We want a police robot toy for children of three and up. You flick one switch and it walks off across the floor on two legs, with siren and flashing lights, and it should also throw coloured light around a dim room. Arms can be posed by hand and must stay where they're put. Plan on 120,000 a year. We're a toy maker with our own moulding hall, tool room and assembly lines. Around us are the usual suppliers for pressings, springs, turned and cast metal, sheet work, rubber, printing, textiles, motors and electronics.

It has to fit our big carton: no more than 250 mm high and 200 mm wide with the arms hanging, and 450 g at most with its cells in. It should cross a metre of hard floor in half a minute. It runs on ordinary AA cells (up to 14.5 mm across and 50.5 mm long) at 4.5 V, like the rest of our range. Keep the draw at 2.8 W while it walks with sound and light, and give about 3 hours of play on a set.

Children will hold its legs while it runs, and that mustn't break anything. For the toy standard, nothing a child can grab may come off under a 70 N pull. It must also survive a 20 N shove on a foot or a hand. No gap that opens and closes at a joint may ever let in a 5 mm rod. It must stand on a 10 degree slope without toppling, and the cells must only come out with a tool.

## Design

**What the brief turns into**

- Walking: 1,000 mm in 30 s is 33 mm/s.
- Foot force: at 450 g and an assumed grip of 0.8, a foot can resist at most 0.8 × 4.4 N / 2 = 1.8 N before it slides. The drive must give more than that at each foot.
- Abuse: held legs, a 70 N pull, and a 20 N shove on foot or hand.
- Supply: 4.5 V is three AA cells in series.

**How it walks**

1. *Both soles stay on the floor.* A robot that lifts its feet must bring its weight over one shoe each step. The shoes' inner edges lie about 11 mm from the middle plane, so the body would have to sway further than that every time. Here the legs only swing, in opposite phase. Rollers in the soles turn forward and are caught when they try to turn back.

2. *The shoes pivot and are kept level.* With a shoe fixed to a leg that swings 8 degrees, one of two rollers 62 mm apart would hang 62 × sin 7.9° = 8.5 mm in the air. So each shoe has an ankle pivot. A guide link inside the leg, 10.5 mm behind and 4.5 mm below hip and ankle, makes a parallelogram with it.

3. *Stride.* An eccentric with 2.5 mm of throw works in a lever's slot 18 mm below the hip. The leg is 79 mm from hip to ankle, so a foot moves 10.9 mm each way. The ratchet wheel has ten teeth under a 14 mm tyre: one pitch is 4.4 mm, and with 1.3 mm of axle float a foot slips back about 6 mm. One crank turn gives 4 × 10.87 − 2 × 6 = 31.5 mm.

**From motor to foot**

4. *Motor upright above the gears.* A 130-size motor with shaft and tags is 39 mm long. The pelvis is 34.6 mm wide, and would be 38.7 mm if the robot grew to the full 200 mm, so the motor can't lie across it beside the crank. Standing in the chest above the gears, it takes 15 mm of width and fits the same 20 mm wide box.

5. *Reduction.* A 10:24 crown stage turns the corner, then spur stages of 10:30, 10:32 and 10:36 follow, all module 0.5. That is 82.9:1. From 7,000 rpm the crank turns at 84 rpm, and the toy walks at 44 mm/s.

6. *Torque.* 1.2 mN m × 82.9 × 0.6 efficiency = 60 mN m at the crank. In mid-stride the eccentrics act 20.5 and 15.5 mm from the hip, which leaves 60 / (2.5 × 79 × (1/20.5 + 1/15.5)) = 2.7 N at each foot, against the 1.8 N needed.

7. *A slipping clutch for held legs.* The output gear is loose on the crankshaft. A spring presses it on a hub with six dogs on 30 degree ramps. It should let go near 100 mN m, above the 60 of walking. The last gear tooth then sees 100/9 = 11 N, or about 11/(4 × 0.5 × 0.2) = 28 MPa, under half of the 65 MPa or so at which acetal yields.

8. *Hips.* One 3 mm music-wire shaft, 74 mm long, is pressed into the gearbox and reaches into both legs. Each leg has a bearing in its lever and another in its outer half. The lever's hub passes the pelvis wall, keys 9 mm into the leg and is screwed there, so it also keeps the leg on. A 20 N shove on the shoe puts up to 20 × 79/15.5 = 102 N on the eccentric, when that stands nearest to the hip.

**Cells, arms and light**

9. *Cells in the back.* Cells in the legs would lower the weight, but three don't divide between two legs, and wires would flex at the hips 84 times a minute. They lie across the back, one above another, in a bay 58 mm wide and 45 mm high. The door hooks in at the top and has one captive screw.

10. *Standing on a slope.* With an assumed centre of mass at 130 mm, 10 degrees shifts it 130 × tan 10° = 23 mm. The rollers stand 29 mm ahead of the ankle and, in a long heel, 33 mm behind. The rest covers the cells' offset of some 5 mm and the axles' float, and leaves a reserve.

11. *Shoulders.* A flanged peg on each arm is trapped between the torso halves. A rubber pad squeezed by 1 mm holds the pose, and a lug stops the swing at 90 degrees, so the wires twist no further.

12. *Light.* The left hand is a clear dome with 31 facets, a lenslet behind each, over coloured lamps. These aren't in the model yet: both circuit boards are drawn without their electronics. Red lamps stand behind visor and chest lens. The right hand is a claw.

**Making 120,000 a year**

- Shells, shoes, soles, guide links and lamp bracket: moulded ABS. Most walls are 1.3 mm, 1.7 in the upper arms and 2 in the helmet, with 2.5 degrees of draft on sculpted walls and 0.6 on ribs. Body, head and arms split front to back, and legs into an inner and an outer half, so each half leaves the mould and traps its pivots.
- Visor, lens, claw and dome: polycarbonate.
- Gearbox: nylon, which carries the greased crankshaft without bushes. Levers: glass-filled nylon.
- Gears, hub and eccentrics: acetal. Rollers: PP with stretched-on TPE tyres.
- Crankshaft: cold headed. Cross shafts: cut wire. Contacts: stamped and plated. Springs: coiled wire. Boards: FR4. Friction pads: die cut.
- Bought: motor, speaker, lamps, 3 A switch, connectors, pins, and 36 tapping screws of one size, 2.6 × 8.

**Wires**

- The switch cuts the plus lead, so it stops everything.
- Motor, head, chest and dome plugs all differ, so none can be swapped.
- Four wires pass the neck. The dome's two run through the hollow shoulder peg to a fork that grips their sleeve. The legs have none.

**Putting it together**

1. Fit contacts, switch and board in the torso back.
2. Load pins, crank, motor and gears in the left gearbox half and close it. Press on the eccentrics, then press the two cross shafts through.
3. Build each foot. Screw the lever to the inner leg half, add the foot with its link, and close the leg. Push the legs on the shafts.
4. Lay this walker, the head and the arms in the torso back. Push in the plugs.
5. Close the torso front with four screws from behind. The chest lamp's leads have a loop, so the front can lie beside the back while it is plugged in.
6. Fit cells and door, and test.

For service, the same four screws open the torso. Head, limbs, chest shell and gearbox have screws of their own, but the gearbox opens only after its pressed shafts and an eccentric come off.

**Check against the brief**

- Height 250 mm: met, 221. Width 200 mm: met, 179.
- Mass 450 g: estimated at 340 to 390 g. To be weighed.
- A metre in 30 s: 23 s by calculation. To be tested, since it hangs on the ratchets' slip.
- 4.5 V: met. AA cells: met; one of 50.5 mm leaves its spring 4.1 mm, and that is solid at about 3. One 14.5 mm across has 15 mm of pitch and 14.6 mm of depth under the door's ribs, which the first mouldings must keep. 2.8 W: with 0.13 A for speaker and lamps it would be (0.5 + 0.13 A) × 4.5 V = 2.84 W, slightly over the limit. So the main board holds them to 0.12 A, which dims them a little: (0.5 + 0.12 A) × 4.5 V = 2.79 W. To be measured.
- 3 hours: missed without pauses, to be tested with them. Walking without a break takes 0.62 × 3 = 1.9 Ah, which is much for an alkaline AA at that current: it gives some 1.5 Ah, or 1.5 / 0.62 = 2.4 hours. Play with pauses is easier. Would 3 hours with pauses do for you? If not, the draw must fall to 1.5 / 3 = 0.5 A, with a motor that takes less.
- Siren, flashing lights, light around a dim room, and arms that hold their pose: to be tested, sound and light once the boards have their electronics.
- Held legs: to be tested. A clutch that runs dry may hold to about 170 mN m, which puts 47 MPa on the last gear tooth, still below yield.
- 70 N pull: to be tested. A foot pulled outward is expected to bend the hip shaft from about 45 N; lever and screw should still keep the leg on. A 3.5 mm shaft would stay straight to about 45 × (3.5/3)³ = 71 N; its room in gearbox and legs has to be worked out.
- 20 N shove: to be tested. On a hanging hand it may open the torso's seam by about 0.9 mm, and it loads the claw's root hardest. The stresses there, in the shoulder's lug and in the eccentric under its 102 N must be calculated before release.
- 5 mm rod: missed as yet, and to be tested when the gaps are closer. The widest moving gaps, at belt and shin, are sized at 4.8 mm. That leaves little for moulding spread, so gauge the first mouldings. Where these gaps are widest, belt and shin must also close in on thigh and shoe, just so far that the spread of the parts between them can't open 5 mm. It has to be worked out that nothing rubs then, for elsewhere the shin already passes the shoe at 0.4 mm.
- 10 degree slope: to be tested. Facing uphill with the feet together, the cells' offset and the axles' float of 1.3 mm count against it, and it tips at atan((33 − 5 − 1.3) / 130) = 11.6 degrees. With the rear rollers only 28 mm behind the ankle it would tip at 9.5. Facing downhill it will roll forward, since the rollers run free that way, so there the need is missed unless you allow that. Is that acceptable to you, if it doesn't topple?
- Cells only with a tool: met, by the door's screw.
- 120,000 a year: not shown yet. Mould cavities, cycle times and line pace are still to be planned.

The model that follows still has the 4.8 mm gaps. They hold up its release for tooling, and so do the hip shaft, the stresses still to be calculated and your answers, since a no on rolling would change the soles, and a no on pauses the motor.

design.py (build123d, millimetres) builds the pieces and their assembly, and ends with product, the parts list, where each made piece names the folder of its shop programs. Its other words: bodies: what moves as one, the first standing still; joins: how the copies of a body hold; joints: a tree, each at 0 in the pose drawn; holds_by: the pair that keeps a setting, or hand, or load; stops: copies that meet at the end of a range; loops: pins that close a linkage; couples: gears, screws, belts and cables; rolls: how it runs on the floor; cables: drawn only; order: each copy with the way it comes from, and how far; show: about six seconds of the product at work; along: threaded on before the wire is fixed; yearly: how many are made in a year; spec: the ratings, loads, sizes and flows of such a product; turn: leaves its place by turning; drives: what moves each axis; tolerances: datums, sizes and fits that matter, by piece. Part 1 of 3:

FILE: design.py
"""Battery walking police robot toy. It faces -y, and its own left side is +x."""

import math
from bisect import bisect
from functools import cache
from itertools import accumulate

from build123d import *


# Frames of the mouldings: across, along, and out of the parting plane, which is the pull
X, Y, Z = Vector(1, 0, 0), Vector(0, 1, 0), Vector(0, 0, 1)
FRONT, BACK = (X, Z, -Y), (X, Z, Y)
LEFT, RIGHT = (Y, Z, X), (Y, Z, -X)
UP = (X, Y, Z)

# All mouldings
WALL = 1.3
RIB = 1.1  # at its tip
DRAFT, END_DRAFT, SHELL_DRAFT = 0.6, 1.5, 2.5  # ribs and bosses, flat ends, sculpted walls
SKIRT = 0.5  # sculpted sections run this far past the parting, and are trimmed there
PLAY = 0.15  # a side, between mouldings
LEAD_IN = 0.4  # the chamfer at the mouth of a bore
REACH = 40  # ribs, bosses and cutters are drawn this long, and end at the skin

# Tapping screws 2.6 x 8 and their seats
SCREW_D, SCREW_LENGTH, SCREW_HEAD = 2.6, 8, 4.9
PILOT_D, CLEAR_D, BOSS_D = 2.15, 2.9, 5.2
WELL_D, WELL_BORE = 8, 5.5
SPIGOT = 0.8  # a boss enters its well so far
SEAT = SPIGOT + WALL  # from the parting to the screw's head
DOWEL_D, DOWEL_LENGTH = 2, 2.5  # a moulded pin that lines two halves up


def pair(*places):
    return [(side * a, b) for a, b in places for side in (1, -1)]


def next_axis(at, distance, degrees):
    return at[0] + distance * math.cos(math.radians(degrees)), at[1] + distance * math.sin(math.radians(degrees))


# Axes
SHOULDER_Z, SHOULDER_X = 163, 42
ARM_POSE, ARM_SWING = 22, 90  # degrees forward of hanging
HIP_Z, LEG = 100, 79  # LEG: from the hip to the ankle
LEG_X, FOOT_X = 32.5, 34.5  # the seam of a leg, the middle of a shoe
CRANK_DROP, THROW = 18, 2.5
LINK_AT = (10.5, -4.5)  # the guide link's pivots, behind and below hip and ankle
LINK_SHAFT_AT = (LINK_AT[0], HIP_Z + LINK_AT[1])
STRIDE = math.degrees(math.atan(THROW / CRANK_DROP))
ANKLE_Z = HIP_Z - LEG * math.cos(math.radians(STRIDE))
STEP = LEG * math.sin(math.radians(STRIDE))

# Helmet. Rows of a symmetric body are height, half width, depth and fullness; outlines are right halves, x and z
HELMET_WALL = 2
HELMET_FRONT = [(177, 20, 25.5, 2.3), (184, 23, 26.7, 2.25), (195, 25.2, 26.2, 2.2), (220.1, 25.2, 25.5, 2.2)]
HELMET_BACK = [(177, 20, 20, 2.3), (184, 23, 23.5, 2.25), (195, 25.2, 25.5, 2.2), (220.1, 25.2, 25.5, 2.2)]
HELMET_DOME = (23.9, "dome")
CREST_HALF, CREST_RISE, BAND_HALF, BAND_RISE = 9, 0.9, 14.8, 0.4
VISOR_WINDOW = [(2.6, 187.6), (4.8, 183), (10.5, 183.6, 3), (14.6, 186, 3), (19.3, 200.6, 1), (11.3, 206.3), (8.8, 209.2, 1), (4.4, 209.2),
                (3.8, 208)]
VISOR_FRAME = [(0, 181.2), (10.8, 181.7, 4), (16.6, 184, 4), (22.6, 201, 1), (12.7, 208.2), (8.8, 212.4, 1)]
FRAME_DEPTH = 0.9
NOSE, NOSE_Y = [(4.8, 177.8), (2.3, 187.4)], 28
BROW_CLIP, BROW_CLIP_Y = [(3.5, 208.2), (3.7, 211.6)], 22.6
EAR_Z, EAR = 193, [(0, 20), (7.5, 20), (7.5, 26.2, 0.8), (4.8, 26.4), (4.5, 27), (0, 27.2)]  # radius and x
NECK_Z, NECK_HALF, NECK_DEPTH, NECK_FLANGE = 176.8, 7, 5.5, 3
HELMET_SCREWS = pair((13.5, 209.5))
VISOR_WALL, VISOR_BACK = 1.3, 12
VISOR = [(24, 181.8), (24, 199.5), (12, 208), (9.8, 211)]

# Speaker and lamp in the helmet
SPEAKER_Z, SPEAKER_Y, SPEAKER_D, SPEAKER_RIM, MAGNET_D, SPEAKER_HIGH = 197, 12, 27, 2.5, 12, 5
SOUND_HOLE_D, SOUND_RINGS = 1.6, [(0, 1), (4, 6), (8, 12)]
BRACKET_SCREWS = pair((17, SPEAKER_Z))
BRACKET_Y, BRACKET_HALF, LAMP_POST = 4, 4.5, 3
LED_D, LED_FLANGE = 5, 5.8  # 5 mm lamp, T-1 3/4

# Torso
CHEST = [(111, 27.5, 22.5, 2.8, 0), (124, 33.8, 29.5, 2.6, 0), (138, 38.2, 33.3, 2.6, 0), (152, 39.3, 33.5, 2.7, -3),
         (165, 38.8, 32, 2.9, -8), (176, 38.5, 30, 3.1, -12)]
CHEST_EDGE = (7, "flat")
CHEST_SPLIT = 12  # the chest shell stands on the torso front so far ahead of the parting
COLLAR_Z, COLLAR_LEAN = 191, 4
TRUNK = [(111, 27.5, 21, 2.8, 0), (124, 33.8, 23, 2.6, 0), (138, 38.2, 24, 2.6, 0), (152, 39.3, 25, 2.7, 0), (165, 38.8, 26.5, 2.9, -1),
         (178, 37, 28.5, 3.1, -2.5), (COLLAR_Z, 32.5, 29, 3.8, -COLLAR_LEAN)]
COLLAR_X = 27.5
# The shoulder barrel, along x. It rises to the collar gently enough to leave the mould
BARREL = [(COLLAR_X, 146, 188.3, 16.5, 2.2, 21), (30.5, 144, 187.2, 17.5, 2.2, 13), (34, 142.5, 185.2, 18.5, 2.2, 5),
          (38, 142, 184.4, 19, 2.2, -0.5), (SHOULDER_X, 141.5, 185, 19.5, 2.2, -END_DRAFT)]
BARREL_BACK = [(26, 143, 183.3, 17.5, 2.2, 1), (34, 142.5, 184, 18.5, 2.2, 0), BARREL[-1]]
GORGET = [(166, 17.5, 20, 2.2), (NECK_Z, 17.5, 19.5, 2.2)]
BELT = [(100.5, 29, 24.3, 3.4), (106, 29.4, 25, 3.4), (112.5, 29, 24.8, 3.1)]
BELT_RIM = [(99.3, 29.5, 25.2, 3.9), (105.5, 30.1, 26, 3.7)]
BELT_FLAP, BELT_FLAP_Y = [(0, 92.5, 3), (15.5, 99.8), (15.5, 104)], 24.4
BUCKLE, BUCKLE_LEVELS = [(3.8, 96.3, 5), (9.6, 108, 2.5), (7, 110.3, 2.5)], [(18, -0.3), (26.5, 0), (27.8, 0.7), (28.5, 1.9)]
PELVIS_X = 17.3
PELVIS = [(69.1, PELVIS_X, 8, 6), (74, PELVIS_X, 16, 6), (82, PELVIS_X, 21.2, 6), (92, PELVIS_X, 22.5, 6), (107, PELVIS_X, 22.5, 6)]
CODPIECE, CODPIECE_LEVELS = [(0, 75.5, 5), (10.8, 83, 3), (13.6, 98.5)], [(5, -0.3), (22.6, 0), (23.6, 1.2)]
HIP_ARCH_Z = 107.8
# The belt's side follows the top of the thigh, so that the gap stays under 5 through the stride; depth and height
HIP_ARCH_FRONT = [(-1, 95), (17.4, 95), (17.1, 103.5, 4.5), (7, 104.1, 0.8), (6.7, 106.3, 1.2), (-1, 107.3)]
HIP_ARCH_BACK = [(-1, 95), (18.6, 95), (18.4, 103.8, 4), (12.4, 104.2, 0.8), (12.1, 106.6, 1.6), (-1, 107.3)]
HUB_WINDOW = (5.9, -10.1, 4.7)  # in the pelvis, for the swing of the lever's hub: half width, bottom and top from the hip
SHOULDER_SCREW = (34.2, 177)  # in the shoulder's inner bearing wall, beside the stop where the lug pries the halves apart
TORSO_SCREWS = pair(SHOULDER_SCREW, (19, 118.5))
CHEST_SCREWS = pair((26, 152), (18, 128))

# Chest plate and lens
PLATE_GAP, PLATE_WALL = 0.1, 1.4
PLATE = [(8, 112.7), (21.5, 125, 20), (33, 135, 10), (36, 147, 10), (35.6, 164), (33.2, 172.6), (26, 169.2, 15), (18, 164.8, 15),
         (10.3, 161.7, 1), (6.8, 149)]
DIMPLES, DIMPLE, DIMPLE_DEPTH = pair((30.5, 165.6), (25.6, 163), (20.3, 159.8)), (3.6, 4.8), 0.5
LENS_Z, LENS_R, RING_R, RING_Y, LENS_SEAT = 140, 10, 13.2, 35.3, 29.3
RING_TAB, RING_TAB_Y = [(3.9, 124.4), (4.9, 128.5)], 33.3

# Arms, from the shoulder axis and the robot's middle plane. Rows are place, from, to, depth and fullness
PAD = [(42.4, -20, 22.7, 18.5, 2.2), (47, -22.2, 25, 20, 2.2), (52, -20, 25.7, 20.5, 2.2), (57, -14.5, 25.5, 19.7, 2.2),
       (63, -6, 24.5, 17.5, 2.2), (69.3, 2, 23, 14, 2.2)]
CAP = [(45, -23, 28.2, 21.5, 2.2), (52, -21.2, 28.2, 21.8, 2.2), (57, -15.7, 27.5, 21, 2.2), (63, -7.5, 26, 18.8, 2.2),
       (70.4, 1, 24, 15, 2.2)]
PAD_DOME = (9, "dome")
CAP_OUTLINE = [(47.6, 33), (47.6, 4, 12), (49.8, -4.5, 5), (58.5, -5, 5), (64.3, 7.5, 12), (68.5, 26), (68.5, 33)]
LAME = [(-12.5, 53, 61.5, 10.5, 2.8), (-4, 51, 67.3, 12.5, 2.8), (8, 50, 66.3, 13, 2.8)]
UPPER_ARM = [(-34, 60.5, 77.5, 8.5, 2.8), (-22, 57.8, 75, 8.8, 2.8), (-10, 55, 71, 9, 2.8), (4, 51, 65.5, 9, 2.8)]
UPPER_ARM_WALL = 1.7
ELBOW_DENT, ELBOW_BALL = (63.5, -16), 14
FOREARM_DOME = (8, "flat")
CLAW_FOREARM = [(-70, 55.3, 85.2, 15, 2.3), (-62, 52.5, 87.2, 17.3, 2.3), (-50, 51.2, 87.7, 18.3, 2.3), (-38, 52.2, 86, 17.7, 2.3),
                (-24, 55, 83, 16, 2.3)]
DOME_FOREARM = [(-76, 52.2, 85.3, 16, 2.3), (-67, 51.6, 85.3, 16.2, 2.3), (-57, 49.6, 86.2, 17.5, 2.3), (-46, 49.2, 86, 17.8, 2.3),
                (-35, 50.4, 84, 17, 2.3), (-24, 52, 81.5, 15.5, 2.3)]
PANEL_RISE = 0.7
CLAW_PANELS = [[(63.2, -31.2), (63.2, -44.4), (75.2, -49.4), (75.4, -66.5), (95, -66.5), (95, -31.2)],
               [(60.4, -31.2), (60.4, -45.6), (72.4, -50.6), (72.6, -66.5), (45, -66.5), (45, -31.2)],
               [(65, -29.6), (76, -29.6), (76, -22), (65, -22)]]
BEAD, BEAD_PITCH, BEAD_RUNS = (1.6, 1.1), 2.1, [(61.8, -33, 6), (73.9, -52.5, 7)]  # in the channel between the panels: x, first z, count
DOME_SEAMS, SEAM = [(45, 62, -31.5), (73, 95, -31.5), (45, 62.3, -66.5), (75, 95, -66.5)], (0.8, 0.35)  # from, to, place; width, depth
DOME_PANELS = [[(63, -29.8), (72, -29.8), (72, -22), (63, -22)], [(63, -34.7), (71.5, -34.7), (71.5, -31), (63, -31)],
               [(63.5, -42), (71, -42), (71, -35.8), (63.5, -35.8)], [(62.8, -56.6), (72.8, -56.6), (72, -43.1), (62.6, -43.1)]]
DOME_CLIPS = [([(63.3, -61.8), (73.5, -61.8), (73.3, -57.6), (63.3, -57.6)], 18.8),
              ([(63.3, -73.4), (74, -73.4), (73.5, -62.8), (63.8, -62.8)], 18)]
CUFF_R, CUFF_HIGH, CUFF_EDGE = 17.3, 5.5, 2.3
CLAW_CUFF, DOME_CUFF = (70.4, -74.3), (68.8, -79.7)  # the middle of each cuff's end
CLAW_STUDS, DOME_STUDS = (-50, 6, 49, 89.8), (-49.5, 5.5, 46.4, 89.2)  # place, radius, inner and outer face
FOREARMS = {"claw": (CLAW_FOREARM, CLAW_CUFF, CLAW_STUDS, CLAW_PANELS), "dome": (DOME_FOREARM, DOME_CUFF, DOME_STUDS, DOME_PANELS)}
ARM_SCREWS = [(57, 11), (69, -36), (69, -58)]
PEG_R, PEG_FLANGE_R, PEG_FLANGE_X = 6, 8, 34.4
BEARING_X = PEG_FLANGE_X + WALL + 0.25  # the face of the torso's inner bearing wall, on which the flange bears
BEARING_Z, BEARING_FOOT_Z = (140, 187), 145  # its span, and the top of the foot that joins it to the chest's side
BRACE_Z, BRACED_WALL = 158.8, 1.5  # a rib between the bearing's two walls, and the inner wall from there up to the screw
LUG_X, LUG_R, LUG_HALF = 39.7, 14.5, 2.6  # a key on top of the peg, which meets the ends of its window in the torso
FRICTION_PAD, FRICTION_CORNER, FRICTION_X, SQUEEZE = (7, 5, 3), 0.5, 37.3, 1  # 50 Shore A, bears on each peg
FRICTION_Y = SQUEEZE - PEG_R - FRICTION_PAD[1] / 2
WIRE_FORK, SLEEVE = (63.5, -28), (3, 1.9, 6)  # the fork pinches a sleeve on the lamp's wires when the arm is closed
CLAW = [(79.2, -74.6), (88.7, -87, 3), (88.6, -96, 8), (87.6, -103, 4), (83.5, -110.3, 1.6), (78.7, -108.3, 1.6), (81.5, -101),
        (81.5, -96.5), (75, -88.6), (70.5, -88.6), (66, -94), (65.7, -101.5),
        (70.6, -104.8, 1.5), (68.8, -108.8, 1.5), (63.5, -107.3, 3), (59.6, -101, 4), (57.5, -86, 3), (61.6, -74.6)]
# The hollow in the claw's back
CLAW_CORE = [(77.3, -71.5), (77.3, -75.3), (86.7, -87.7), (85.8, -102.3), (82.6, -107.9), (81, -107.2), (83.4, -101.4), (83.4, -95.8),
             (76, -86.7), (69.6, -86.7), (64.1, -93.3),
             (63.9, -102.4), (68.2, -105.3), (67.7, -106.6), (64.6, -105.7), (61.5, -100.3), (59.6, -86.3), (63.5, -75.3), (63.5, -71.5)]
CLAW_HALF, CLAW_BEVEL = 3.5, 1.2  # half its thickness
CLAW_ROOT = 4.2  # reaches so far into the cuff
CLAW_LAP = 3  # the root laps the palm and the flange, so far each way from the cuff's end
CLAW_HUB, CLAW_KNUCKLES = ((71.7, -81.7), 9), [((64, -87.5), 6), ((82.3, -89.5), 6)]
DOME_R, DOME_DROP = 13.6, 1  # its centre lies so far outside the cuff
DOME_FLANGE_R, DOME_LIP = 15, 1.65  # the cuff's lip holds its flange
DOME_KEY, DOME_KEY_R = 2, 14  # two notches in the flange take ribs of the cuff, so the dome can't turn
DOME_CENTRE = WALL + DOME_LIP + DOME_DROP
FACETS = [(90, 1, 0), (64, 6, 0), (39, 12, 15), (14, 12, 0)]  # latitude, count, turn
FACET_R = DOME_R - 0.3
LENSLET_R, LENSLET_HIGH = 11.5, 0.45  # convex, behind each facet; its focal length of 20 is the way to the lamps
DOME_BOARD, DOME_BOARD_AT = (24, 18, 1.2), -70

# Legs, from the hip and the seam. Rows are height, front, back, reach of the inner and of the outer half, and fullness
THIGH = [(-39, -19.3, 17.5, 18.4, 15.3, 3), (-34, -18.7, 17.5, 15.9, 14.6, 3.1), (-28, -18.2, 17.5, 14.2, 13.2, 3.3),
         (-20, -17.7, 17.5, 14, 11.8, 3.5), (-8, -17, 17.5, 14, 9.2, 3.6), (1.5, -16.2, 17.5, 14, 7.6, 3.6)]
THIGH_TOP = (4, "flat")
THIGH_PLATE = [(-29.5, -10, 11, 16.2, 6), (-15, -10.5, 11.5, 13.4, 6), (-2.5, -9.5, 10.5, 10.6, 6)]
HIP_BLOCK, HIP_BLOCK_OUT = [(-5.6, -5.6, 2), (11, -5.6, 2), (11, 5, 2), (-5.6, 5, 2)], 6
SHIN = [(-77, -14.3, 15.4, 16.6, 19.2, 2.9), (-71, -14.6, 16.1, 16.7, 19.5, 2.8), (-65, -14.6, 17.8, 16.5, 19.3, 2.6),
        (-58, -14.5, 18.2, 15.8, 16.6, 2.6), (-51, -14.8, 17.3, 15.2, 13.6, 2.7), (-44, -15.2, 16.3, 15.2, 13.4, 2.8),
        (-36, -15, 16, 14.6, 13, 2.8)]
SHIN_BANDS = [(-46.6, -42.3), (-56.2, -47.6), (-66.8, -57.2), (-84, -67.8)]
KNEECAP, KNEECAP_HALF = [(-17, -46.3, 0.6), (-12, -46.3), (-12, -42.5), (-17, -42.5, 0.6)], 7
ANKLE_CLIP, ANKLE_CLIP_HALF = [(-17, -75), (-10, -75), (-10, -64.5), (-16.6, -64.5, 0.8)], 7.5
ANKLE_R, ANKLE_HALF, ANKLE_RIDGES = 11, 22, 16
ANKLE_GAP, ANKLE_PEG_D = 16.3, 5  # from the shoe's middle to the inside of each cover
INSTEP_ARCH = [(0, -72), (0.45, -72.4), (0.78, -74), (1, -76.6)]  # share of the way out to the ankle cover, and height
INSTEP_FALL = (-14.5, 15)  # ahead of this place the arch falls with the shoe, by so many degrees
LEG_SCREWS, LEG_DOWEL = [(2, -31.5), (2, -62)], (-9, -10)

# Shoe, from the floor under the ankle. Rows are length, half width, height over the rim and fullness
SOLE_Z = 3
ANKLE_RISE = ANKLE_Z - SOLE_Z
SHOE = [(-48.6, 23, 16.5, 2.4), (-34, 23.2, 18.8, 2.5), (-22, 22.8, 20.5, 2.5), (-10, 22, 24.1, 2.5), (1, 21.3, 25.2, 2.5),
        (12, 20.8, 24, 2.5), (24, 19.8, 19.6, 2.7), (44, 18.5, 17.5, 2.8)]
TOWER_R = 6.2  # carries the ankle's holes, inside the shin
SHOE_ENDS = {"start": (22, "dome"), "end": (17, "dome")}
TOE_CAP = [(-60, -1), (50, -1), (50, 4.2), (-25, 8.5, 4), (-31, 10.5, 2), (-33, 30), (-60, 30)]  # seen from the side
TOE_SEAM = [(0, -35.2, 30), (16, -33.6), (16, -32.8), (0, -34.4, 30)]  # seen from above
TOE_BUMPER = [(14, -1), (13.3, 5, 4), (6.5, 8.3, 12)]  # seen from the front

# Battery bay for three AA cells (IEC LR6)
PACK, PACK_Y = [(25.5, 112.9, 3), (32, 121, 4), (32, 175, 3)], 30
CELL_D, CELL_LENGTH, CELL_PITCH, BAY_Z = 14.3, 50.3, 15, 146.5
BAY_X, BAY_HALF, BAY_FLOOR, BAY_WALL = 29, 22.6, 13.2, 2.2
CELL_Y = BAY_FLOOR + CELL_D / 2 + 0.1
CELL_ZS = [BAY_Z + k * CELL_PITCH for k in (-1, 0, 1)]
CONTACT_X, CONTACT_T, CONTACT_HIGH, CONTACT_HALF = 27.6, 0.4, 12, 6.3
BRIDGE_HALF = CONTACT_HALF + CELL_PITCH / 2
TAG_HALF, TAG_LENGTH, TAG_HOLE_D = 1.25, 6, 1.1  # each plate's tag passes the bay's floor and is folded over behind it
TAG_FOLD = WALL + 0.05 - CONTACT_T  # from the plate's edge to the fold, whose inner radius is one thickness
TAG_LEG = TAG_LENGTH - TAG_FOLD - 0.75 * math.pi * CONTACT_T
PIP_D, PIP_HIGH, PIP_Y = 2.4, 0.6, CELL_Y - BAY_FLOOR  # an embossed pip meets a plus pole, or centres a spring
END_PIPS, BRIDGE_PIPS = [(0, PIP_Y)], pair((CELL_PITCH / 2, PIP_Y))
CELL_FOOT = CONTACT_X - PIP_HIGH - CELL_LENGTH  # from the bay's middle to a cell's minus pole
CELL_SPRING = {"wire": 0.5, "outer": 4.8, "active_coils": 4, "free_length": 8, "fitted_length": CONTACT_X + CELL_FOOT}
DOOR_Y, DOOR_SCREW = PACK_Y - WALL, (0, 118.8)
DOOR = [(4.5, 114.8, 2.5), (4.5, 122.8, 1), (30, 122.8, 1.5), (30, 170.1, 1.5)]
DOOR_TAB_X, DOOR_TAB_HALF, DOOR_TAB_REACH = 14, 3.5, 2.2
RETAINER_D, RETAINER_T = 4.5, 0.5  # a washer that keeps the screw in the open door

# Slide switch SS12D10 in the back of the belt, and the main board
SWITCH_Z, SWITCH_Y, SWITCH_BODY, SWITCH_KNOB, SWITCH_TRAVEL = 108.6, 23, (12.7, 6.4, 6.7), (3.9, 5, 3.9), 2.2
SWITCH_PITCH, SWITCH_PIN = 4.7, (1.2, 3, 0.6)  # its pins are cropped
SWITCH_RIBS, SWITCH_RIB_X = (-2.7, 2.7), 7  # on the gearbox, over and under the pins; they hold the switch in its pocket
MAIN_BOARD, MAIN_BOARD_AT = (20, 34, 1.6), (22, 142)
BOARD_CORNER = 1
BOARD_Y = 4.5  # its underside, toward the bay
BOARD_SCREWS = [(-6, -11), (6, 7)]  # from the board's middle
SUPPLY_PADS = [(-2.8, -15.3), (-5.3, -15.3)]  # plus and minus
# Keyed connectors JST PH and ZH: pitch, from the end pin to the end, front and back of the pins, height of socket and of plug
SERIES = {"PH": (2, 1.95, -2.8, 1.7, 6, 8), "ZH": (1.5, 1.5, -2.2, 1.3, 4.5, 5.6)}
# No two are alike, so none can be swapped: series, ways, place of pin 1 on the board, and turn
CONNECTORS = {"Motor": ("PH", 2, (-7, 14.7), 0), "Head": ("ZH", 4, (-0.3, 14.7), 0), "Chest": ("ZH", 2, (-8.1, 4), 90),
              "Dome": ("ZH", 3, (8.1, -7.3), -90)}
DOME_PADS = [(-8, 1.3), (-8, -1.3)]
WIRE_D = 1  # 28 AWG

# Gear train, module 0.5
MODULE, PRESSURE_ANGLE, BACKLASH = 0.5, 20, 0.12
MOTOR_TEETH, CROWN_TEETH, PINION_TEETH, SECOND_TEETH, THIRD_TEETH, OUTPUT_TEETH = 10, 24, 10, 30, 32, 36
RATIO = CROWN_TEETH * SECOND_TEETH * THIRD_TEETH * OUTPUT_TEETH / (MOTOR_TEETH * PINION_TEETH ** 3)
THIRD_WAY, SECOND_WAY, CROWN_WAY = 135, 102, 70  # degrees from +y toward +z, each from the axis before
CRANK_AT = (0, HIP_Z - CRANK_DROP)
THIRD_AT = next_axis(CRANK_AT, MODULE * (OUTPUT_TEETH + PINION_TEETH) / 2, THIRD_WAY)
SECOND_AT = next_axis(THIRD_AT, MODULE * (THIRD_TEETH + PINION_TEETH) / 2, SECOND_WAY)
CROWN_AT = next_axis(SECOND_AT, MODULE * (SECOND_TEETH + PINION_TEETH) / 2, CROWN_WAY)
GEAR_HUB_D, GEAR_PIN_D, GEAR_PIN_LENGTH, END_PLAY = 4.2, 2, 18, 0.12
CROWN_PINION, CROWN_WEB, CROWN_TIP = (-7.2, -4.4), (-4.4, -3.15), -2.05  # along x, as are the faces below
CROWN_D, CROWN_FLANKS = 13.2, [(5.65, 0.17, 0.44), (6.5, 0.12, 0.7)]  # radius, half tip, half root
SECOND_WHEEL, SECOND_PINION = (-7, -4.8), (-4.8, 0)
THIRD_WHEEL, THIRD_PINION = (-3.8, -1.4), (-1.4, 4.1)
OUTPUT_WHEEL, OUTPUT_RECESS = (0, 4), (3.1, 7, 1.8)  # cored between these radii, so deep
# Axis and both end faces
IDLERS = [(CROWN_AT, CROWN_PINION[0], 0), (SECOND_AT, SECOND_WHEEL[0], SECOND_PINION[1]), (THIRD_AT, THIRD_WHEEL[0], THIRD_PINION[1])]
RUN, PRESS = 0.1, 0.08  # a gauged running hole is so much larger than its steel pin, a pressed one so much smaller
CRANK_RUN = 0.2  # the crankshaft runs in two nylon halves, and the output gear passes its knurl
DOG_R, DOG_HIGH, DOG_TIP, DOG_RAMP, DOG_COUNT = (3.2, 4.8), 0.6, 0.25, 30, 6  # the ramps are so flat that they slip even when dry
DOG_ROOT = DOG_TIP + DOG_HIGH / math.tan(math.radians(DOG_RAMP))
CRANK_D, CRANK_HEX, CRANK_HALF, COLLAR = 3.5, 3, 14.2, (-7.1, -6.1, 5.6)  # hexagon ends set the two throws opposite
CLUTCH_SPRING = {"wire": 0.7, "outer": 5.2, "active_coils": 3.5, "free_length": 8.5, "fitted_length": OUTPUT_WHEEL[0] - COLLAR[1]}
SHEAVE_D, SHEAVE_X = 11, 10.3
SHAFT_D, SHAFT_HALF, SHAFT_CHAMFER = 3, 37, 0.3  # hip shaft and link shaft, which reach through both legs

# Motor 130 and gearbox
MOTOR_D, MOTOR_FLATS, MOTOR_LENGTH, MOTOR_NOSE, MOTOR_TAIL, MOTOR_SHAFT = 20, 15, 25, (6, 1.6), (10, 2), (2, 9.5)
MOTOR_Z = CROWN_AT[1] + 14.2  # the motor's front face
PINION_LENGTH, PINION_FLOOR = 6, 1  # the shaft's end stops on the floor of its bore
MOTOR_TAG_Y, MOTOR_TAG_HIGH = 7.2, 4.5
MOTOR_RPM, MOTOR_TORQUE, GEAR_EFFICIENCY, CLUTCH_TORQUE = 7000, 0.0012, 0.6, 0.1  # under load; newton metres
BOX_HALF = 10
BOX_TOP = MOTOR_Z + MOTOR_LENGTH + 0.1 + WALL
BOX = [(-7.6, 70.7, 11), (7.6, 70.7, 11), (18.4, 84.5, 4), (18.4, 92, 4), (11.5, 103, 3), (11.5, 113.5, 3), (4.8, 119.5, 2),
       (4.8, BOX_TOP, 2), (-18.6, BOX_TOP, 2),
       (-18.6, 121.5, 10), (-20.3, 101, 8), (-18.6, 86, 10)]
BOX_SCREWS = [(15.2, 88.3), (8.3, 109), (-21.6, 129.5)]
TRUNNIONS, TRUNNION_D = [(0, 127), (0, 145)], 4
SHAFT_BOSSES = [((0, HIP_Z), SHAFT_D - PRESS, 2.6), (LINK_SHAFT_AT, SHAFT_D - PRESS, 4),
                (CRANK_AT, CRANK_D + CRANK_RUN, BOX_HALF + COLLAR[0] - 0.25)]  # place, bore and length

# Leg lever, guide link and their shafts
LEVER_X, LEVER_RING_R, HUB_END, KEY_LENGTH = (11, 14), 7.5, 18.4, 9
KEY = [(4.2, -9, 1), (4.2, 3.6, 1)]  # the lever's hub, which keys into the leg
LEVER_SCREW, KEY_CORE_D = (0, -5.6), 4
LEVER = [(6, 0), (6, -6.5, 4), (10.2, -13, 6), (10.2, -28.7, 10)]  # from the hip
SLOT_PLAY, SLOT_SPARE = 0.2, 0.8
LINK_T, LINK_EYE_R, LINK_PIN_LENGTH, LINK_GUIDE_Z = 3, 2.8, 32, -14
SLEEVE_PLAY = 0.35  # round the link's sleeve, in its slot in the thigh

# Sole and ratchet rollers. They stand so far apart that the toy tips only beyond 11 degrees with its feet together
SOLE_SCREWS, SOLE_WELL_TOP = [(0, -16), *pair((9.8, 14.6))], 9
ROLLER_YS, TYRE_D, TYRE_WIDE, DRUM_D, ROLLER_HALF, ROLLER_HUB_D = (-29, 33), 14, 11, 10.4, 7.5, 4.4
AXLE_D, AXLE_LENGTH, AXLE_FLOAT, AXLE_DROP = 2, 20, 1.3, 0.25  # the axle rolls under the shoe's ribs, clear of the sole
AXLE_RISE, DRUM_END = TYRE_D / 2 - SOLE_Z, TYRE_WIDE - ROLLER_HALF
RATCHET_TEETH, RATCHET_TIP, RATCHET_ROOT = 10, 6, 4.8
CHEEK_X, CATCH_X = (ROLLER_HALF + 0.4, AXLE_LENGTH / 2 + 1.4), (DRUM_END + 0.7, ROLLER_HALF - 0.1)
WINDOW_HALF, TYRE_STRETCH = TYRE_D / 2 + 0.3, 0.6
RATCHET_SLIP = 6  # a foot rolls back about so far before a tooth is caught
TRAVEL = 4 * STEP - 2 * RATCHET_SLIP  # in one turn of the crank


# ---------------------------------------------------------------- Modelling helpers

def spot(frame, across, along, out=0):
    return frame[0] * across + frame[1] * along + frame[2] * out


def centred(rows):
    """Rows (along, half width, height, fullness) of a symmetric body, in the form that hump takes."""
    return [(at, -half, half, *rest) for at, half, *rest in rows]


def oval(at, wide, high):
    """An outline with round ends."""
    return rectangle(at[0] - wide / 2, at[0] + wide / 2, at[1] - high / 2, at[1] + high / 2, min(wide, high) / 2 - 0.1)


def hexagon(flats):
    return [next_axis((0, 0), flats / math.sqrt(3), 30 + 60 * k) for k in range(6)]


def both(half):
    """The whole of a symmetric outline, from its right half."""
    return half + [(-p[0], *p[1:]) for p in reversed(half) if p[0]]


def evenly(run, steps):
    """The places, as fractional indices, that part a rising list of lengths into even steps."""
    lengths = [run[-1] * k / steps for k in range(1, steps)]
    inner = [(bisect(run, s) - 1, s) for s in lengths]
    return [0, *(i + (s - run[i]) / (run[i + 1] - run[i]) for i, s in inner), len(run) - 1]


def arch(frame, at, a0, a1, high, n, lean):
    """One section of a hump: half a superellipse with draft at its feet. n: 2 an ellipse, 4 nearly square."""
    middle, half, rise = (a0 + a1) / 2, (a1 - a0) / 2, high + SKIRT
    slope = min(math.tan(math.radians(SHELL_DRAFT)) * rise, 0.5 * half)
    fine = []
    for k in range(201):
        c, s = math.cos(k * math.pi / 200), math.sin(k * math.pi / 200) ** (2 / n) if k < 200 else 0
        out = rise * s - SKIRT
        fine.append(spot(frame, middle + (half - slope * s) * math.copysign(abs(c) ** (2 / n), c), at + out * math.tan(math.radians(lean)),
                         out))
    run = [0, *accumulate((b - a).length for a, b in zip(fine, fine[1:]))]
    points = [fine[int(place)] + (fine[math.ceil(place)] - fine[int(place)]) * (place % 1) for place in evenly(run, 12)]
    ways = [spot(frame, -slope, way * rise * math.tan(math.radians(lean)), way * rise).normalized() * (run[-1] / 12) for way in (1, -1)]
    return Wire([Edge.make_spline(points, ways, parameters=list(range(13)), scale=False), Edge.make_line(fine[-1], fine[0])])


def between(rows, at):
    """The row at a place, on smooth curves that pass through the given rows."""
    k = min(max(bisect([r[0] for r in rows], at) - 1, 0), len(rows) - 2)
    before, a, b, after = rows[max(k - 1, 0)], rows[k], rows[k + 1], rows[min(k + 2, len(rows) - 1)]
    step, row = b[0] - a[0], [at]
    t = (at - a[0]) / step
    for p, u, v, q in list(zip(before, a, b, after))[1:]:
        rise, fall = (v - p) / (b[0] - before[0]) * step, (q - u) / (after[0] - a[0]) * step
        row.append((1 + 2 * t) * (1 - t) ** 2 * u + t * (1 - t) ** 2 * rise + t * t * (3 - 2 * t) * v + t * t * (t - 1) * fall)
    return row


def closed(row, gone, depth, how):
    """A row that lies gone deep in an end which closes over depth: as a "dome", or "flat" with an edge of that radius."""
    at, a0, a1, high, *rest = row
    f = math.sqrt(1 - (0.994 * gone / depth) ** 2) if gone > 0 else 1
    side, top = ((a1 - a0) / 2 * (1 - f), high * (1 - f)) if how == "dome" else (depth * (1 - f),) * 2
    return [at, a0 + side, a1 - side, high - top, *rest]


def beyond(solid, frame, out, stop=2 * REACH):
    """What lies of a solid between out and stop, measured from the parting plane."""
    return solid.intersect(block(frame, rectangle(-250, 250, -250, 250), out, stop, 0)).solid()


def hump(rows, frame, wall=0, start=None, end=None):
    """Half of a sculpted body, standing on the parting plane of frame (across, along, out).
    Rows are (along, from, to, height, fullness) and, where sections are tilted, their lean in degrees.
    wall gives the room inside, or a larger body if it is negative. An end is cut square with draft, closed as (depth, how), or "open"."""
    first, last = rows[0][0], rows[-1][0]
    rows = [r if len(r) > 5 else (*r, END_DRAFT * (first + last - 2 * r[0]) / (last - first)) for r in rows]
    low, high = (r[0] + way * (-abs(wall) if how == "open" else wall / math.cos(math.radians(r[5])))
                 for r, way, how in ((rows[0], 1, start), (rows[-1], -1, end)))

    def row_at(share):
        at = low + (high - low) * (1 - math.cos(math.pi * share)) / 2
        row, ahead = between(rows, at), between(rows, at + 0.1)
        row[5] = between(rows, first + (last - first) * (at - low) / (high - low))[5]  # inner ends stay parallel to outer ones
        for i, way in ((1, 1), (2, -1), (3, -1)):
            row[i] += way * wall * math.hypot(1, (ahead[i] - row[i]) / 0.1)
        for how, left in ((start, at - low), (end, high - at)):
            if isinstance(how, tuple):
                row = closed(row, how[0] - wall - left, how[0] - wall, how[1])
        return row

    fine = [row_at(k / 200) for k in range(201)]
    run = [0, *accumulate(math.hypot(b[0] - a[0], max(abs(v - u) for u, v in zip(a[1:4], b[1:4]))) for a, b in zip(fine, fine[1:]))]
    count = min(3 * len(rows) - 2 + 6 * sum(isinstance(how, tuple) for how in (start, end)), 21)
    solid = Solid.make_loft([arch(frame, *row_at(place / 200)) for place in evenly(run, count - 1)])
    return beyond(solid, frame, 0)


def outline(frame, corners, out, inset=0):
    """A closed outline of corners (across, along) or (across, along, radius), moved inward by inset."""
    flat = [Vector(c[0], c[1]) for c in corners]
    hand = math.copysign(1, sum(a.cross(b).Z for a, b in zip(flat, flat[1:] + flat[:1])))
    turns = []
    for before, here, after, corner in zip(flat[-1:] + flat, flat, flat[1:] + flat[:1], corners):
        u, v = (here - before).normalized(), (after - here).normalized()
        here = here + Vector(-u.Y - v.Y, u.X + v.X) * (hand * inset / (1 + u.dot(v)))
        bend = math.atan2(u.cross(v).Z, u.dot(v))
        radius = max(corner[2] - inset * hand * math.copysign(1, bend), 0.15) if len(corner) > 2 else 0
        reach = radius * math.tan(abs(bend) / 2)
        crown = here + (v - u).normalized() * (radius / math.cos(bend / 2) - radius)
        turns.append([spot(frame, p.X, p.Y, out) for p in ((here - u * reach, crown, here + v * reach) if radius else (here,))])
    edges = []
    for turn, following in zip(turns, turns[1:] + turns[:1]):
        if len(turn) > 1:
            edges.append(Edge.make_three_point_arc(*turn))
        edges.append(Edge.make_line(turn[-1], following[0]))
    return Wire(edges)


def block(frame, corners, start, stop, draft=DRAFT, inset=0):
    """An outline extruded from start to stop; it narrows toward stop by draft degrees, or widens if that is negative."""
    if not draft:
        return Solid.extrude(Face(outline(frame, corners, start, inset)), frame[2] * (stop - start))
    taper = abs(stop - start) * math.tan(math.radians(draft))
    return Solid.make_loft([outline(frame, corners, start, inset), outline(frame, corners, stop, inset + taper)], ruled=True)


def rectangle(a0, a1, b0, b1, radius=0):
    return [(a, b, radius) if radius else (a, b) for a, b in ((a0, b0), (a1, b0), (a1, b1), (a0, b1))]


def rod(frame, at, d, start, stop, draft=0):
    """A round feature along the pull, d across at start; it narrows toward stop by draft degrees."""
    plane, length = Plane(spot(frame, *at, start), z_dir=frame[2] * (stop - start)), abs(stop - start)
    if not draft:
        return Solid.make_cylinder(d / 2, length, plane)
    return Solid.make_cone(d / 2, d / 2 - length * math.tan(math.radians(draft)), length, plane)


def lead_in(frame, at, d, face, way, size=LEAD_IN):
    """The chamfer of a bore of d whose mouth is at face; way is 1 if the bore runs on along the pull, or -1."""
    return rod(frame, at, d + 2 * size + 0.2, face - way * 0.1, face + way * (size + 0.1), 45)


def turned(frame, at, profile):
    """A body of revolution about the pull through at; profile is (radius, out) or (radius, out, corner radius)."""
    radial = (frame[0] + frame[1] * 0.3).normalized()
    face = Face(outline((radial, frame[2], frame[1]), profile, 0))
    return Solid.revolve(face, 360, Axis((0, 0, 0), frame[2])).translate(spot(frame, *at))


def half_turned(frame, across, profile):
    """Half a body of revolution that lies in the parting plane, its axis along the frame at across; profile is (radius, along)."""
    face = Face(outline(frame, [(across + p[0], *p[1:]) for p in profile], 0))
    return Solid.revolve(face, 180, Axis(spot(frame, across, 0), frame[0].cross(frame[2])))


def swapped(frame):
    return frame[1], frame[0], frame[2]


def joined(*solids):
    return solids[0].fuse(*solids[1:])


def cut(*solids):
    """Takes solids out of the piece that is being built."""
    add(list(solids), mode=Mode.SUBTRACT)


def mirrored(solid):
    return solid.mirror(Plane.YZ)


def with_mirrors(*solids):
    return [*solids, *map(mirrored, solids)]


def pillow(frame, corners, levels, inset=0):
    """A raised pad through levels of (out, inset), which round off its edge."""
    return Solid.make_loft([outline(frame, corners, out, inset + more) for out, more in levels], ruled=True)


def relief(body, frame, *outlines, draft=END_DRAFT, inset=0):
    """What lies of a body within outlines: raised panels that follow a sculpted surface."""
    return body.intersect(Compound([block(frame, corners, -1, REACH, draft, inset) for corners in outlines])).solids()


def dimple(body, at, radius, more=0):
    """The ball that sinks a dimple into the front of a body."""
    point, normal = body.find_intersection_points(Axis(spot(FRONT, *at, REACH), Y))[0]
    return Solid.make_sphere(radius + more, Plane(point + normal * (radius - DIMPLE_DEPTH), z_dir=normal.cross(X)), -90, 90)


def rib(frame, a0, a1, b0, b1, start=-1):
    """A rib that grows thicker from its tip at start to the wall that it stands on."""
    return block(frame, rectangle(a0, a1, b0, b1), start, REACH, -DRAFT)


def pilot(frame, at, start=-SPIGOT, stop=REACH + 1):
    """The hole in which a tapping screw forms its thread; its mouth is at start."""
    return rod(frame, at, PILOT_D, start - math.copysign(0.1, stop - start), stop, DRAFT)


def boss(frame, at, start=-SPIGOT):
    """A screw boss that stands on the wall, cored down to it."""
    return rod(frame, at, BOSS_D, start, REACH, -DRAFT) - pilot(frame, at, start)


def spigot(frame, at):
    """The end of a boss, which enters the other half's well and so lines the halves up."""
    return rod(frame, at, BOSS_D - 0.25, -SPIGOT, 0.5, -2) - pilot(frame, at)


def well(frame, at, start=0):
    """The outside of a sunk screw seat."""
    return rod(frame, at, WELL_D, start - 1, REACH, -DRAFT)


def well_bore(frame, at, start=0):
    """The inside of a sunk screw seat: room for the other half's spigot, the shank and the head."""
    seat, head = start + SEAT, WELL_BORE / 2
    return turned(frame, at, [(0, start - 2), (BOSS_D / 2 + 0.06, start - 2), (BOSS_D / 2 - 0.03, start + SPIGOT),
                              (CLEAR_D / 2, start + SPIGOT), (CLEAR_D / 2, seat),
                              (head, seat), (head + REACH * math.tan(math.radians(DRAFT)), seat + REACH), (0, seat + REACH)])


# ---------------------------------------------------------------- Skins: each gives the outside, or with wall the room inside

def helmet_shape(frame, wall):
    return hump(centred(HELMET_FRONT if frame is FRONT else HELMET_BACK), frame, wall, end=HELMET_DOME)


def helmet_skin(frame, wall=0):
    shell = helmet_shape(frame, wall)
    if wall:
        return [shell, *with_mirrors(half_turned(swapped(frame), EAR_Z, [EAR[0], (EAR[1][0] - wall, EAR[1][1]),
                                                                         (EAR[2][0] - wall, EAR[2][1] - wall), (0, EAR[-1][1] - wall)]))]
    foot = 204 if frame is FRONT else 208
    crest, band = (relief(helmet_shape(frame, -rise), frame, rectangle(-half, half, foot + more, 230), draft=1)
                   for half, rise, more in ((CREST_HALF, CREST_RISE, 1), (BAND_HALF, BAND_RISE, 0)))
    return [shell, *crest, *band, *with_mirrors(half_turned(swapped(frame), EAR_Z, EAR))]


@cache
def chest_shape(wall=0):
    return hump(centred(CHEST), FRONT, wall, start="open", end=CHEST_EDGE)


def barrels(frame, wall=0):
    return with_mirrors(hump(BARREL if frame is FRONT else BARREL_BACK, swapped(frame), wall))


def waist_skin(frame, wall):
    belt = hump(centred(BELT), frame, wall)
    return [belt, hump(centred(PELVIS), frame, wall)] + ([] if wall else [hump(centred(BELT_RIM), frame)])


def torso_front_skin(wall=0):
    frame_ring = beyond(chest_shape(wall), FRONT, -1, CHEST_SPLIT - wall)
    codpiece = pillow(FRONT, both(CODPIECE), [(out - wall, more) for out, more in CODPIECE_LEVELS], wall)
    buckle = pillow(FRONT, both(BUCKLE), BUCKLE_LEVELS) if not wall else block(FRONT, both(BUCKLE), 18, BUCKLE_LEVELS[-1][0] - 0.5 - wall,
                                                                               inset=wall + 0.4)
    flap = [] if wall else [block(FRONT, both(BELT_FLAP), 18, BELT_FLAP_Y, END_DRAFT)]
    return [frame_ring, *barrels(FRONT, wall), hump(centred(GORGET), FRONT, wall), *waist_skin(FRONT, wall), codpiece, buckle, *flap]


def torso_back_skin(wall=0):
    trunk = hump(centred(TRUNK), BACK, wall, start="open", end="open")
    pack = block(BACK, both(PACK), 0, PACK_Y - wall, 1, wall)
    return [trunk, *barrels(BACK, wall), *waist_skin(BACK, wall), pack]


def shoulder_skin(frame, wall=0):
    """The pad, its cap, the upper arm and the peg: the same on both arms."""
    cap = relief(hump(CAP, swapped(frame), wall, end=PAD_DOME), frame, CAP_OUTLINE, draft=2, inset=wall)
    thicker = wall * UPPER_ARM_WALL / WALL
    upper_arm = hump(UPPER_ARM, frame, thicker)
    if frame is FRONT:
        upper_arm -= dimple(hump(UPPER_ARM, frame), ELBOW_DENT, ELBOW_BALL, thicker)
    bodies = [hump(PAD, swapped(frame), wall, end=PAD_DOME), *cap, upper_arm]
    if wall:
        return bodies + [half_turned(swapped(frame), 0, rectangle(0, PEG_R - wall, PEG_FLANGE_X - 1, SHOULDER_X + 4))]
    shoulder = PEG_FLANGE_X + WALL
    peg = half_turned(swapped(frame), 0, [(0, PEG_FLANGE_X), (PEG_FLANGE_R, PEG_FLANGE_X), (PEG_FLANGE_R, shoulder), (PEG_R, shoulder),
                                          (PEG_R, SHOULDER_X + 2), (0, SHOULDER_X + 2)])
    lug = block(frame, rectangle(LUG_X, PAD[0][0] + 1, PEG_R - 1, LUG_R), 0, LUG_HALF)
    return bodies + [hump(LAME, frame), peg, lug]


def forearm_skin(frame, hand, wall=0):
    rows, (x, end), (at, r, inner, outer), panels = FOREARMS[hand]
    studs = half_turned(swapped(frame), at,
                        [(0, inner + wall), (r - wall, inner + wall + 0.4, 0.8), (r - wall, outer - wall - 0.4, 0.8), (0, outer - wall)])
    bodies = [hump(rows, frame, wall, end=FOREARM_DOME), studs]
    if wall:
        return bodies
    bodies.append(half_turned(frame, x, [(0, end - 0.6), (CUFF_R, end + 0.2, CUFF_EDGE), (CUFF_R, end + CUFF_HIGH, CUFF_EDGE),
                                         (0, end + CUFF_HIGH + 0.8)]))
    if frame is FRONT or hand == "claw":
        bodies += relief(hump(rows, frame, -PANEL_RISE, end=FOREARM_DOME), frame, *panels, draft=DRAFT)
    if frame is FRONT and hand == "claw":
        beads = [oval((across, first - k * BEAD_PITCH), *BEAD) for across, first, count in BEAD_RUNS for k in range(count)]
        bodies += relief(hump(rows, frame, 0.2 - PANEL_RISE, end=FOREARM_DOME), frame, *beads, draft=DRAFT)
    if frame is FRONT and hand == "dome":
        bodies += [pillow(frame, corners, [(12, -0.2), (top - 0.8, 0), (top, 0.7)]) for corners, top in DOME_CLIPS]
    return bodies


def ankle_reach(frame, half):
    """How far a face that lies half out from the shoe's middle stands from the leg's seam."""
    return half + frame[2].X * (FOOT_X - LEG_X)


def sleeve_slot():
    """The way that the link's sleeve sweeps in the thigh's inner wall."""
    radius, middle, r = math.hypot(*LINK_AT), math.degrees(math.atan2(LINK_AT[1], LINK_AT[0])), LINK_EYE_R + SLEEVE_PLAY
    along = r + radius * math.radians(STRIDE)
    return [(*next_axis(next_axis(LINK_AT, u * r, middle), v * along, middle + 90), r - 0.2)
            for u, v in ((-1, -1), (1, -1), (1, 1), (-1, 1))]

def leg_skin(frame, wall=0):
    """One half of the left leg: frame is LEFT for its outer half, RIGHT for the inner."""
    thigh, shin = ([(*r[:3], r[4] if frame is LEFT else r[3], r[5]) for r in rows] for rows in (THIGH, SHIN))
    top, r = ankle_reach(frame, ANKLE_HALF) - wall, ANKLE_R - wall
    face = [(0, top)] if wall else [(7.5, top), (7, top - 0.5), (3.5, top - 0.5), (3, top), (0, top)]
    cover = turned(frame, (0, -LEG), [(0, 8), (r + 0.2, 8), (r, top, 2.5 - wall), *face])
    bodies = [hump(thigh, frame, wall, end=THIGH_TOP), hump(shin, frame, wall, start="open", end="open"), cover,
              block(frame, HIP_BLOCK, 0, (HIP_BLOCK_OUT if frame is LEFT else LEG_X - HUB_END) - wall, inset=wall),
              block(frame, ANKLE_CLIP, 0, ANKLE_CLIP_HALF - wall, 2, wall)]
    if frame is LEFT:
        bodies.append(hump(THIGH_PLATE, frame, wall))
    if wall:
        return bodies
    bodies += relief(hump(shin, frame, -PANEL_RISE, start="open"), frame, *(rectangle(-30, 30, *band) for band in SHIN_BANDS), draft=DRAFT)
    ridges = [rod(frame, next_axis((0, -LEG), r - 0.3, (k + 0.5) * 360 / ANKLE_RIDGES), 2, 8, top - 2.3, 1) for k in range(ANKLE_RIDGES)]
    if frame is RIGHT:
        bodies.append(block(frame, sleeve_slot(), 0, LEG_X - HUB_END, inset=-WALL))
    return bodies + ridges + [block(frame, KNEECAP, 0, KNEECAP_HALF, 2)]


@cache
def shoe_shape(wall=0):
    return hump(centred(SHOE), UP, wall, **SHOE_ENDS)


def shoe_skin(wall=0):
    """Built from its rim."""
    r = TOWER_R - wall
    tower = block(LEFT, [(-r - 0.6, 9), (r + 0.6, 9), (r, ANKLE_RISE + r, r - 0.2), (-r, ANKLE_RISE + r, r - 0.2)], -ANKLE_GAP - 0.7,
                  ANKLE_GAP + 0.7, 0)
    if wall:
        return [shoe_shape(wall), tower]
    cap = shoe_shape(-PANEL_RISE).intersect(block(LEFT, TOE_CAP, -30, 30, 0)).solids()
    bumper = shoe_shape(-2 * PANEL_RISE).intersect(block(FRONT, both(TOE_BUMPER), 36, 60, 0)).solids()
    return [shoe_shape(), tower, *cap, *bumper]


# ---------------------------------------------------------------- Head

def neck(frame):
    """Half the keyed neck stub with its flange, and the way for the wires through it."""
    under = NECK_Z - WALL - PLAY
    stub = block(frame, rectangle(-NECK_HALF, NECK_HALF, under - 1, NECK_Z + 1), 0, NECK_DEPTH)
    flange = block(frame, rectangle(-NECK_HALF - NECK_FLANGE, NECK_HALF + NECK_FLANGE, under - HELMET_WALL, under), 0,
                   NECK_DEPTH + NECK_FLANGE)
    return [stub, flange], block(frame, rectangle(HELMET_WALL - NECK_HALF, NECK_HALF - HELMET_WALL, under - 4, NECK_Z + 4), -1,
                                 NECK_DEPTH - HELMET_WALL)


def make_helmet_front():
    stub, wire_way = neck(FRONT)
    with BuildPart() as helmet:
        add(helmet_skin(FRONT) + stub)
        cut(block(FRONT, both(VISOR_FRAME), 5, 32, -2) - helmet_shape(FRONT, FRAME_DEPTH))  # the sunk frame round the visor
        add([pillow(FRONT, both(NOSE), [(20, -0.1), (NOSE_Y - 0.6, 0), (NOSE_Y, 0.5)]), block(FRONT, both(BROW_CLIP), 15, BROW_CLIP_Y, 2)])
        cut(block(FRONT, both(VISOR_WINDOW), 5, 32, -1))
        with BuildPart(mode=Mode.SUBTRACT):
            add(helmet_skin(FRONT, HELMET_WALL))
            cut(*(boss(FRONT, at) for at in HELMET_SCREWS))
        cut(wire_way)
        add([spigot(FRONT, at) for at in HELMET_SCREWS])
    return helmet.part


def make_helmet_back():
    stub, wire_way = neck(BACK)
    seat, middle = SPEAKER_D / 2 + PLAY, (0, SPEAKER_Z)
    with BuildPart() as helmet:
        add(helmet_skin(BACK) + stub)
        with BuildPart(mode=Mode.SUBTRACT):
            add(helmet_skin(BACK, HELMET_WALL))
            cut(turned(BACK, middle, [(seat + 0.05, SPEAKER_Y - SPEAKER_RIM), (seat + RIB, SPEAKER_Y - SPEAKER_RIM), (seat + RIB + 0.4, 30),
                                      (seat - RIB - 0.4, 30), (seat - RIB, SPEAKER_Y), (seat, SPEAKER_Y)]))
            cut(*(well(BACK, at) for at in HELMET_SCREWS), *(boss(BACK, at, BRACKET_Y) for at in BRACKET_SCREWS))
        cut(wire_way, *(well_bore(BACK, at) for at in HELMET_SCREWS))
        cut(*(rod(BACK, next_axis(middle, r, k * 360 / count), SOUND_HOLE_D, SPEAKER_Y + 4, 30) for r, count in SOUND_RINGS
              for k in range(count)))
    return helmet.part


def make_visor():
    with BuildPart() as visor:
        add(relief(beyond(helmet_shape(FRONT, HELMET_WALL + 0.05), FRONT, VISOR_BACK), FRONT, both(VISOR), draft=0))
        cut(helmet_shape(FRONT, HELMET_WALL + 0.05 + VISOR_WALL))
        cut(*(rod(FRONT, at, BOSS_D + 0.7, 0, REACH) for at in HELMET_SCREWS))
    return visor.part


def make_lamp_bracket():  # holds the speaker in its seat and the lamp behind the visor
    span = BRACKET_SCREWS[0][0]
    with BuildPart() as bracket:
        with BuildSketch():
            SlotCenterToCenter(2 * span, 2 * BRACKET_HALF)
            with Locations((span, 0), (-span, 0)):
                Circle(CLEAR_D / 2, mode=Mode.SUBTRACT)
        extrude(amount=WALL)
        with BuildSketch():
            Circle(LED_FLANGE / 2 + 1.3)
        extrude(amount=LAMP_POST, taper=DRAFT)
        with BuildSketch():
            with Locations((4.6, 0), (-4.6, 0)):
                Rectangle(WALL, 4)
        extrude(amount=BRACKET_Y + SPEAKER_HIGH - SPEAKER_Y)
        Hole(LED_D / 2 - 0.3)
        with Locations((0, 0, LAMP_POST)):
            Hole(LED_FLANGE / 2 + PLAY, 1)
    return bracket.part


# ---------------------------------------------------------------- Torso

def torso_ribs(frame):
    """Ribs that both halves have: the hip pockets, two thrust ribs for each lever, the inner shoulder bearings and the gearbox's cradle."""
    return with_mirrors(rib(frame, PELVIS_X - WALL, PELVIS_X, HIP_Z - 1, HIP_ARCH_Z + 1),
                        rib(frame, PELVIS_X - WALL, 32, HIP_ARCH_Z, HIP_ARCH_Z + WALL),
                        rib(frame, LEVER_X[1] + 0.35, PELVIS_X - 0.6, HIP_Z - RIB / 2, HIP_Z + RIB / 2),
                        rib(frame, CRANK_HALF + 0.5, PELVIS_X - 0.6, CRANK_AT[1] - RIB / 2, CRANK_AT[1] + RIB / 2),
                        rib(frame, BEARING_X, BEARING_X + RIB, *BEARING_Z),
                        rib(frame, BEARING_X + RIB / 2, BEARING_X + 2 * RIB, BEARING_Z[0], BEARING_FOOT_Z),
                        rib(frame, BOX_HALF + 0.3, BOX_HALF + 0.3 + WALL, TRUNNIONS[0][1] - 4.5, TRUNNIONS[1][1] + 4.5))


def hip_arches(frame):
    arch = block((frame[2], Z, X), HIP_ARCH_FRONT if frame is FRONT else HIP_ARCH_BACK, 0, REACH, 0)
    return with_mirrors(arch & block(frame, rectangle(PELVIS_X, 2 * REACH, 0, 200), -1, REACH, SHELL_DRAFT))


def torso_openings(frame):
    """Half holes for the neck, the shoulder pegs, the lever hubs and the gearbox's trunnions."""
    neck_hole = block(frame, rectangle(-NECK_HALF, NECK_HALF, NECK_Z - 3, NECK_Z + 2), NECK_DEPTH + PLAY, -1, -SHELL_DRAFT, -0.05)
    trunnions = [rod(LEFT, at, TRUNNION_D + 0.1, BOX_HALF - 1, BOX_HALF + 3) for at in TRUNNIONS]
    half, low, high = HUB_WINDOW
    window = block(frame, rectangle(LEVER_X[1], PELVIS_X + 2, HIP_Z + low, HIP_Z + high), half, -1, -SHELL_DRAFT)
    return [neck_hole, *with_mirrors(rod(LEFT, (0, SHOULDER_Z), 2 * PEG_R + PLAY, PEG_FLANGE_X + 1, SHOULDER_X + 1), window, *trunnions)]


def gearbox_way():
    """A window in the wall behind the chest, and a notch in the top of the belt."""
    half, top = BOX_HALF + 0.2, BELT[-1][0]
    return [block(FRONT, rectangle(-half, half, HIP_ARCH_Z, 160), 5, CHEST_SPLIT + 1, 0),
            block(FRONT, rectangle(-half, half, HIP_ARCH_Z, top + 1), 21, 5, -SHELL_DRAFT)]


def lug_windows(frame):
    """The lug of a hanging arm stops in a notch of the front half; that of a raised arm at the foot of a quadrant in the back half."""
    stop, r = LUG_HALF + 0.03, LUG_R + 0.7
    notch = [(-1, 0), (stop, 0), (stop, r), (-1, r + 0.2)]
    quadrant = [(-1, -stop - 0.7), (r, 0.03 - stop), (r, r, r - 0.5), (-1, r + 0.2)]
    window = block((frame[2], Z, X), notch if frame is FRONT else quadrant, LUG_X, SHOULDER_X + 2, 0)
    return with_mirrors(window.translate(Z * SHOULDER_Z))


def friction_seats():
    """Between the two walls of each shoulder bearing, one rib backs the friction pad and two flank it."""
    (long, high, _), x0, x1 = FRICTION_PAD, FRICTION_X - 1, SHOULDER_X
    side = (long + RIB) / 2
    ribs = [(0, PEG_R - SQUEEZE + high), (side, PEG_R), (-side, PEG_R)]
    return with_mirrors(*(rib(FRONT, x0, x1, SHOULDER_Z + z - RIB / 2, SHOULDER_Z + z + RIB / 2, start) for z, start in ribs))


def shoulder_braces():
    """In the back half, they carry the peg's flange when the arm is pulled."""
    inside = BEARING_X + RIB / 2
    return with_mirrors(rib(BACK, inside, SHOULDER_X, BRACE_Z - RIB / 2, BRACE_Z + RIB / 2, PEG_R - 1.5),
                        rib(BACK, inside, BEARING_X + BRACED_WALL, BRACE_Z + RIB / 3, SHOULDER_SCREW[1]))


def make_friction_pad():
    long, high, thick = FRICTION_PAD
    with BuildPart() as friction_pad:
        with BuildSketch():
            RectangleRounded(long, high, FRICTION_CORNER)
        extrude(amount=thick)
    return friction_pad.part


def make_torso_front():
    with BuildPart() as torso:
        add(torso_front_skin())
        with BuildPart(mode=Mode.SUBTRACT):
            add(torso_front_skin(WALL))
            cut(*torso_ribs(FRONT))
            cut(*(boss(FRONT, at) for at in TORSO_SCREWS))
            cut(*friction_seats())
        cut(*hip_arches(FRONT))
        cut(*torso_openings(FRONT), *lug_windows(FRONT), *gearbox_way())
        cut(*(rod(FRONT, at, CLEAR_D, 9, CHEST_SPLIT + 1) for at in CHEST_SCREWS))
        add([spigot(FRONT, at) for at in TORSO_SCREWS])
    return torso.part


def bay(more=0):
    return block(BACK, rectangle(-BAY_X, BAY_X, BAY_Z - BAY_HALF, BAY_Z + BAY_HALF), BAY_FLOOR - min(more, WALL), REACH, -DRAFT, -more)


def door_seat(more=0):
    return block(BACK, both(DOOR), DOOR_Y - more, PACK_Y + 2, 0, -PLAY - more)


def tab_notches():
    """Each door tab passes a notch in the bay's wall, and hooks under the skin over a channel that the core forms."""
    top, x0, x1 = DOOR[-1][1] + PLAY, DOOR_TAB_X - DOOR_TAB_HALF - 0.3, DOOR_TAB_X + DOOR_TAB_HALF + 0.3
    notch = block(BACK, rectangle(x0, x1, top - 3, top), DOOR_Y - 2.4, DOOR_Y + 0.5, 0)
    return with_mirrors(notch), with_mirrors(block(BACK, rectangle(x0, x1, top + 0.15, top + 3), BAY_FLOOR - 3, DOOR_Y, DRAFT, -0.35))
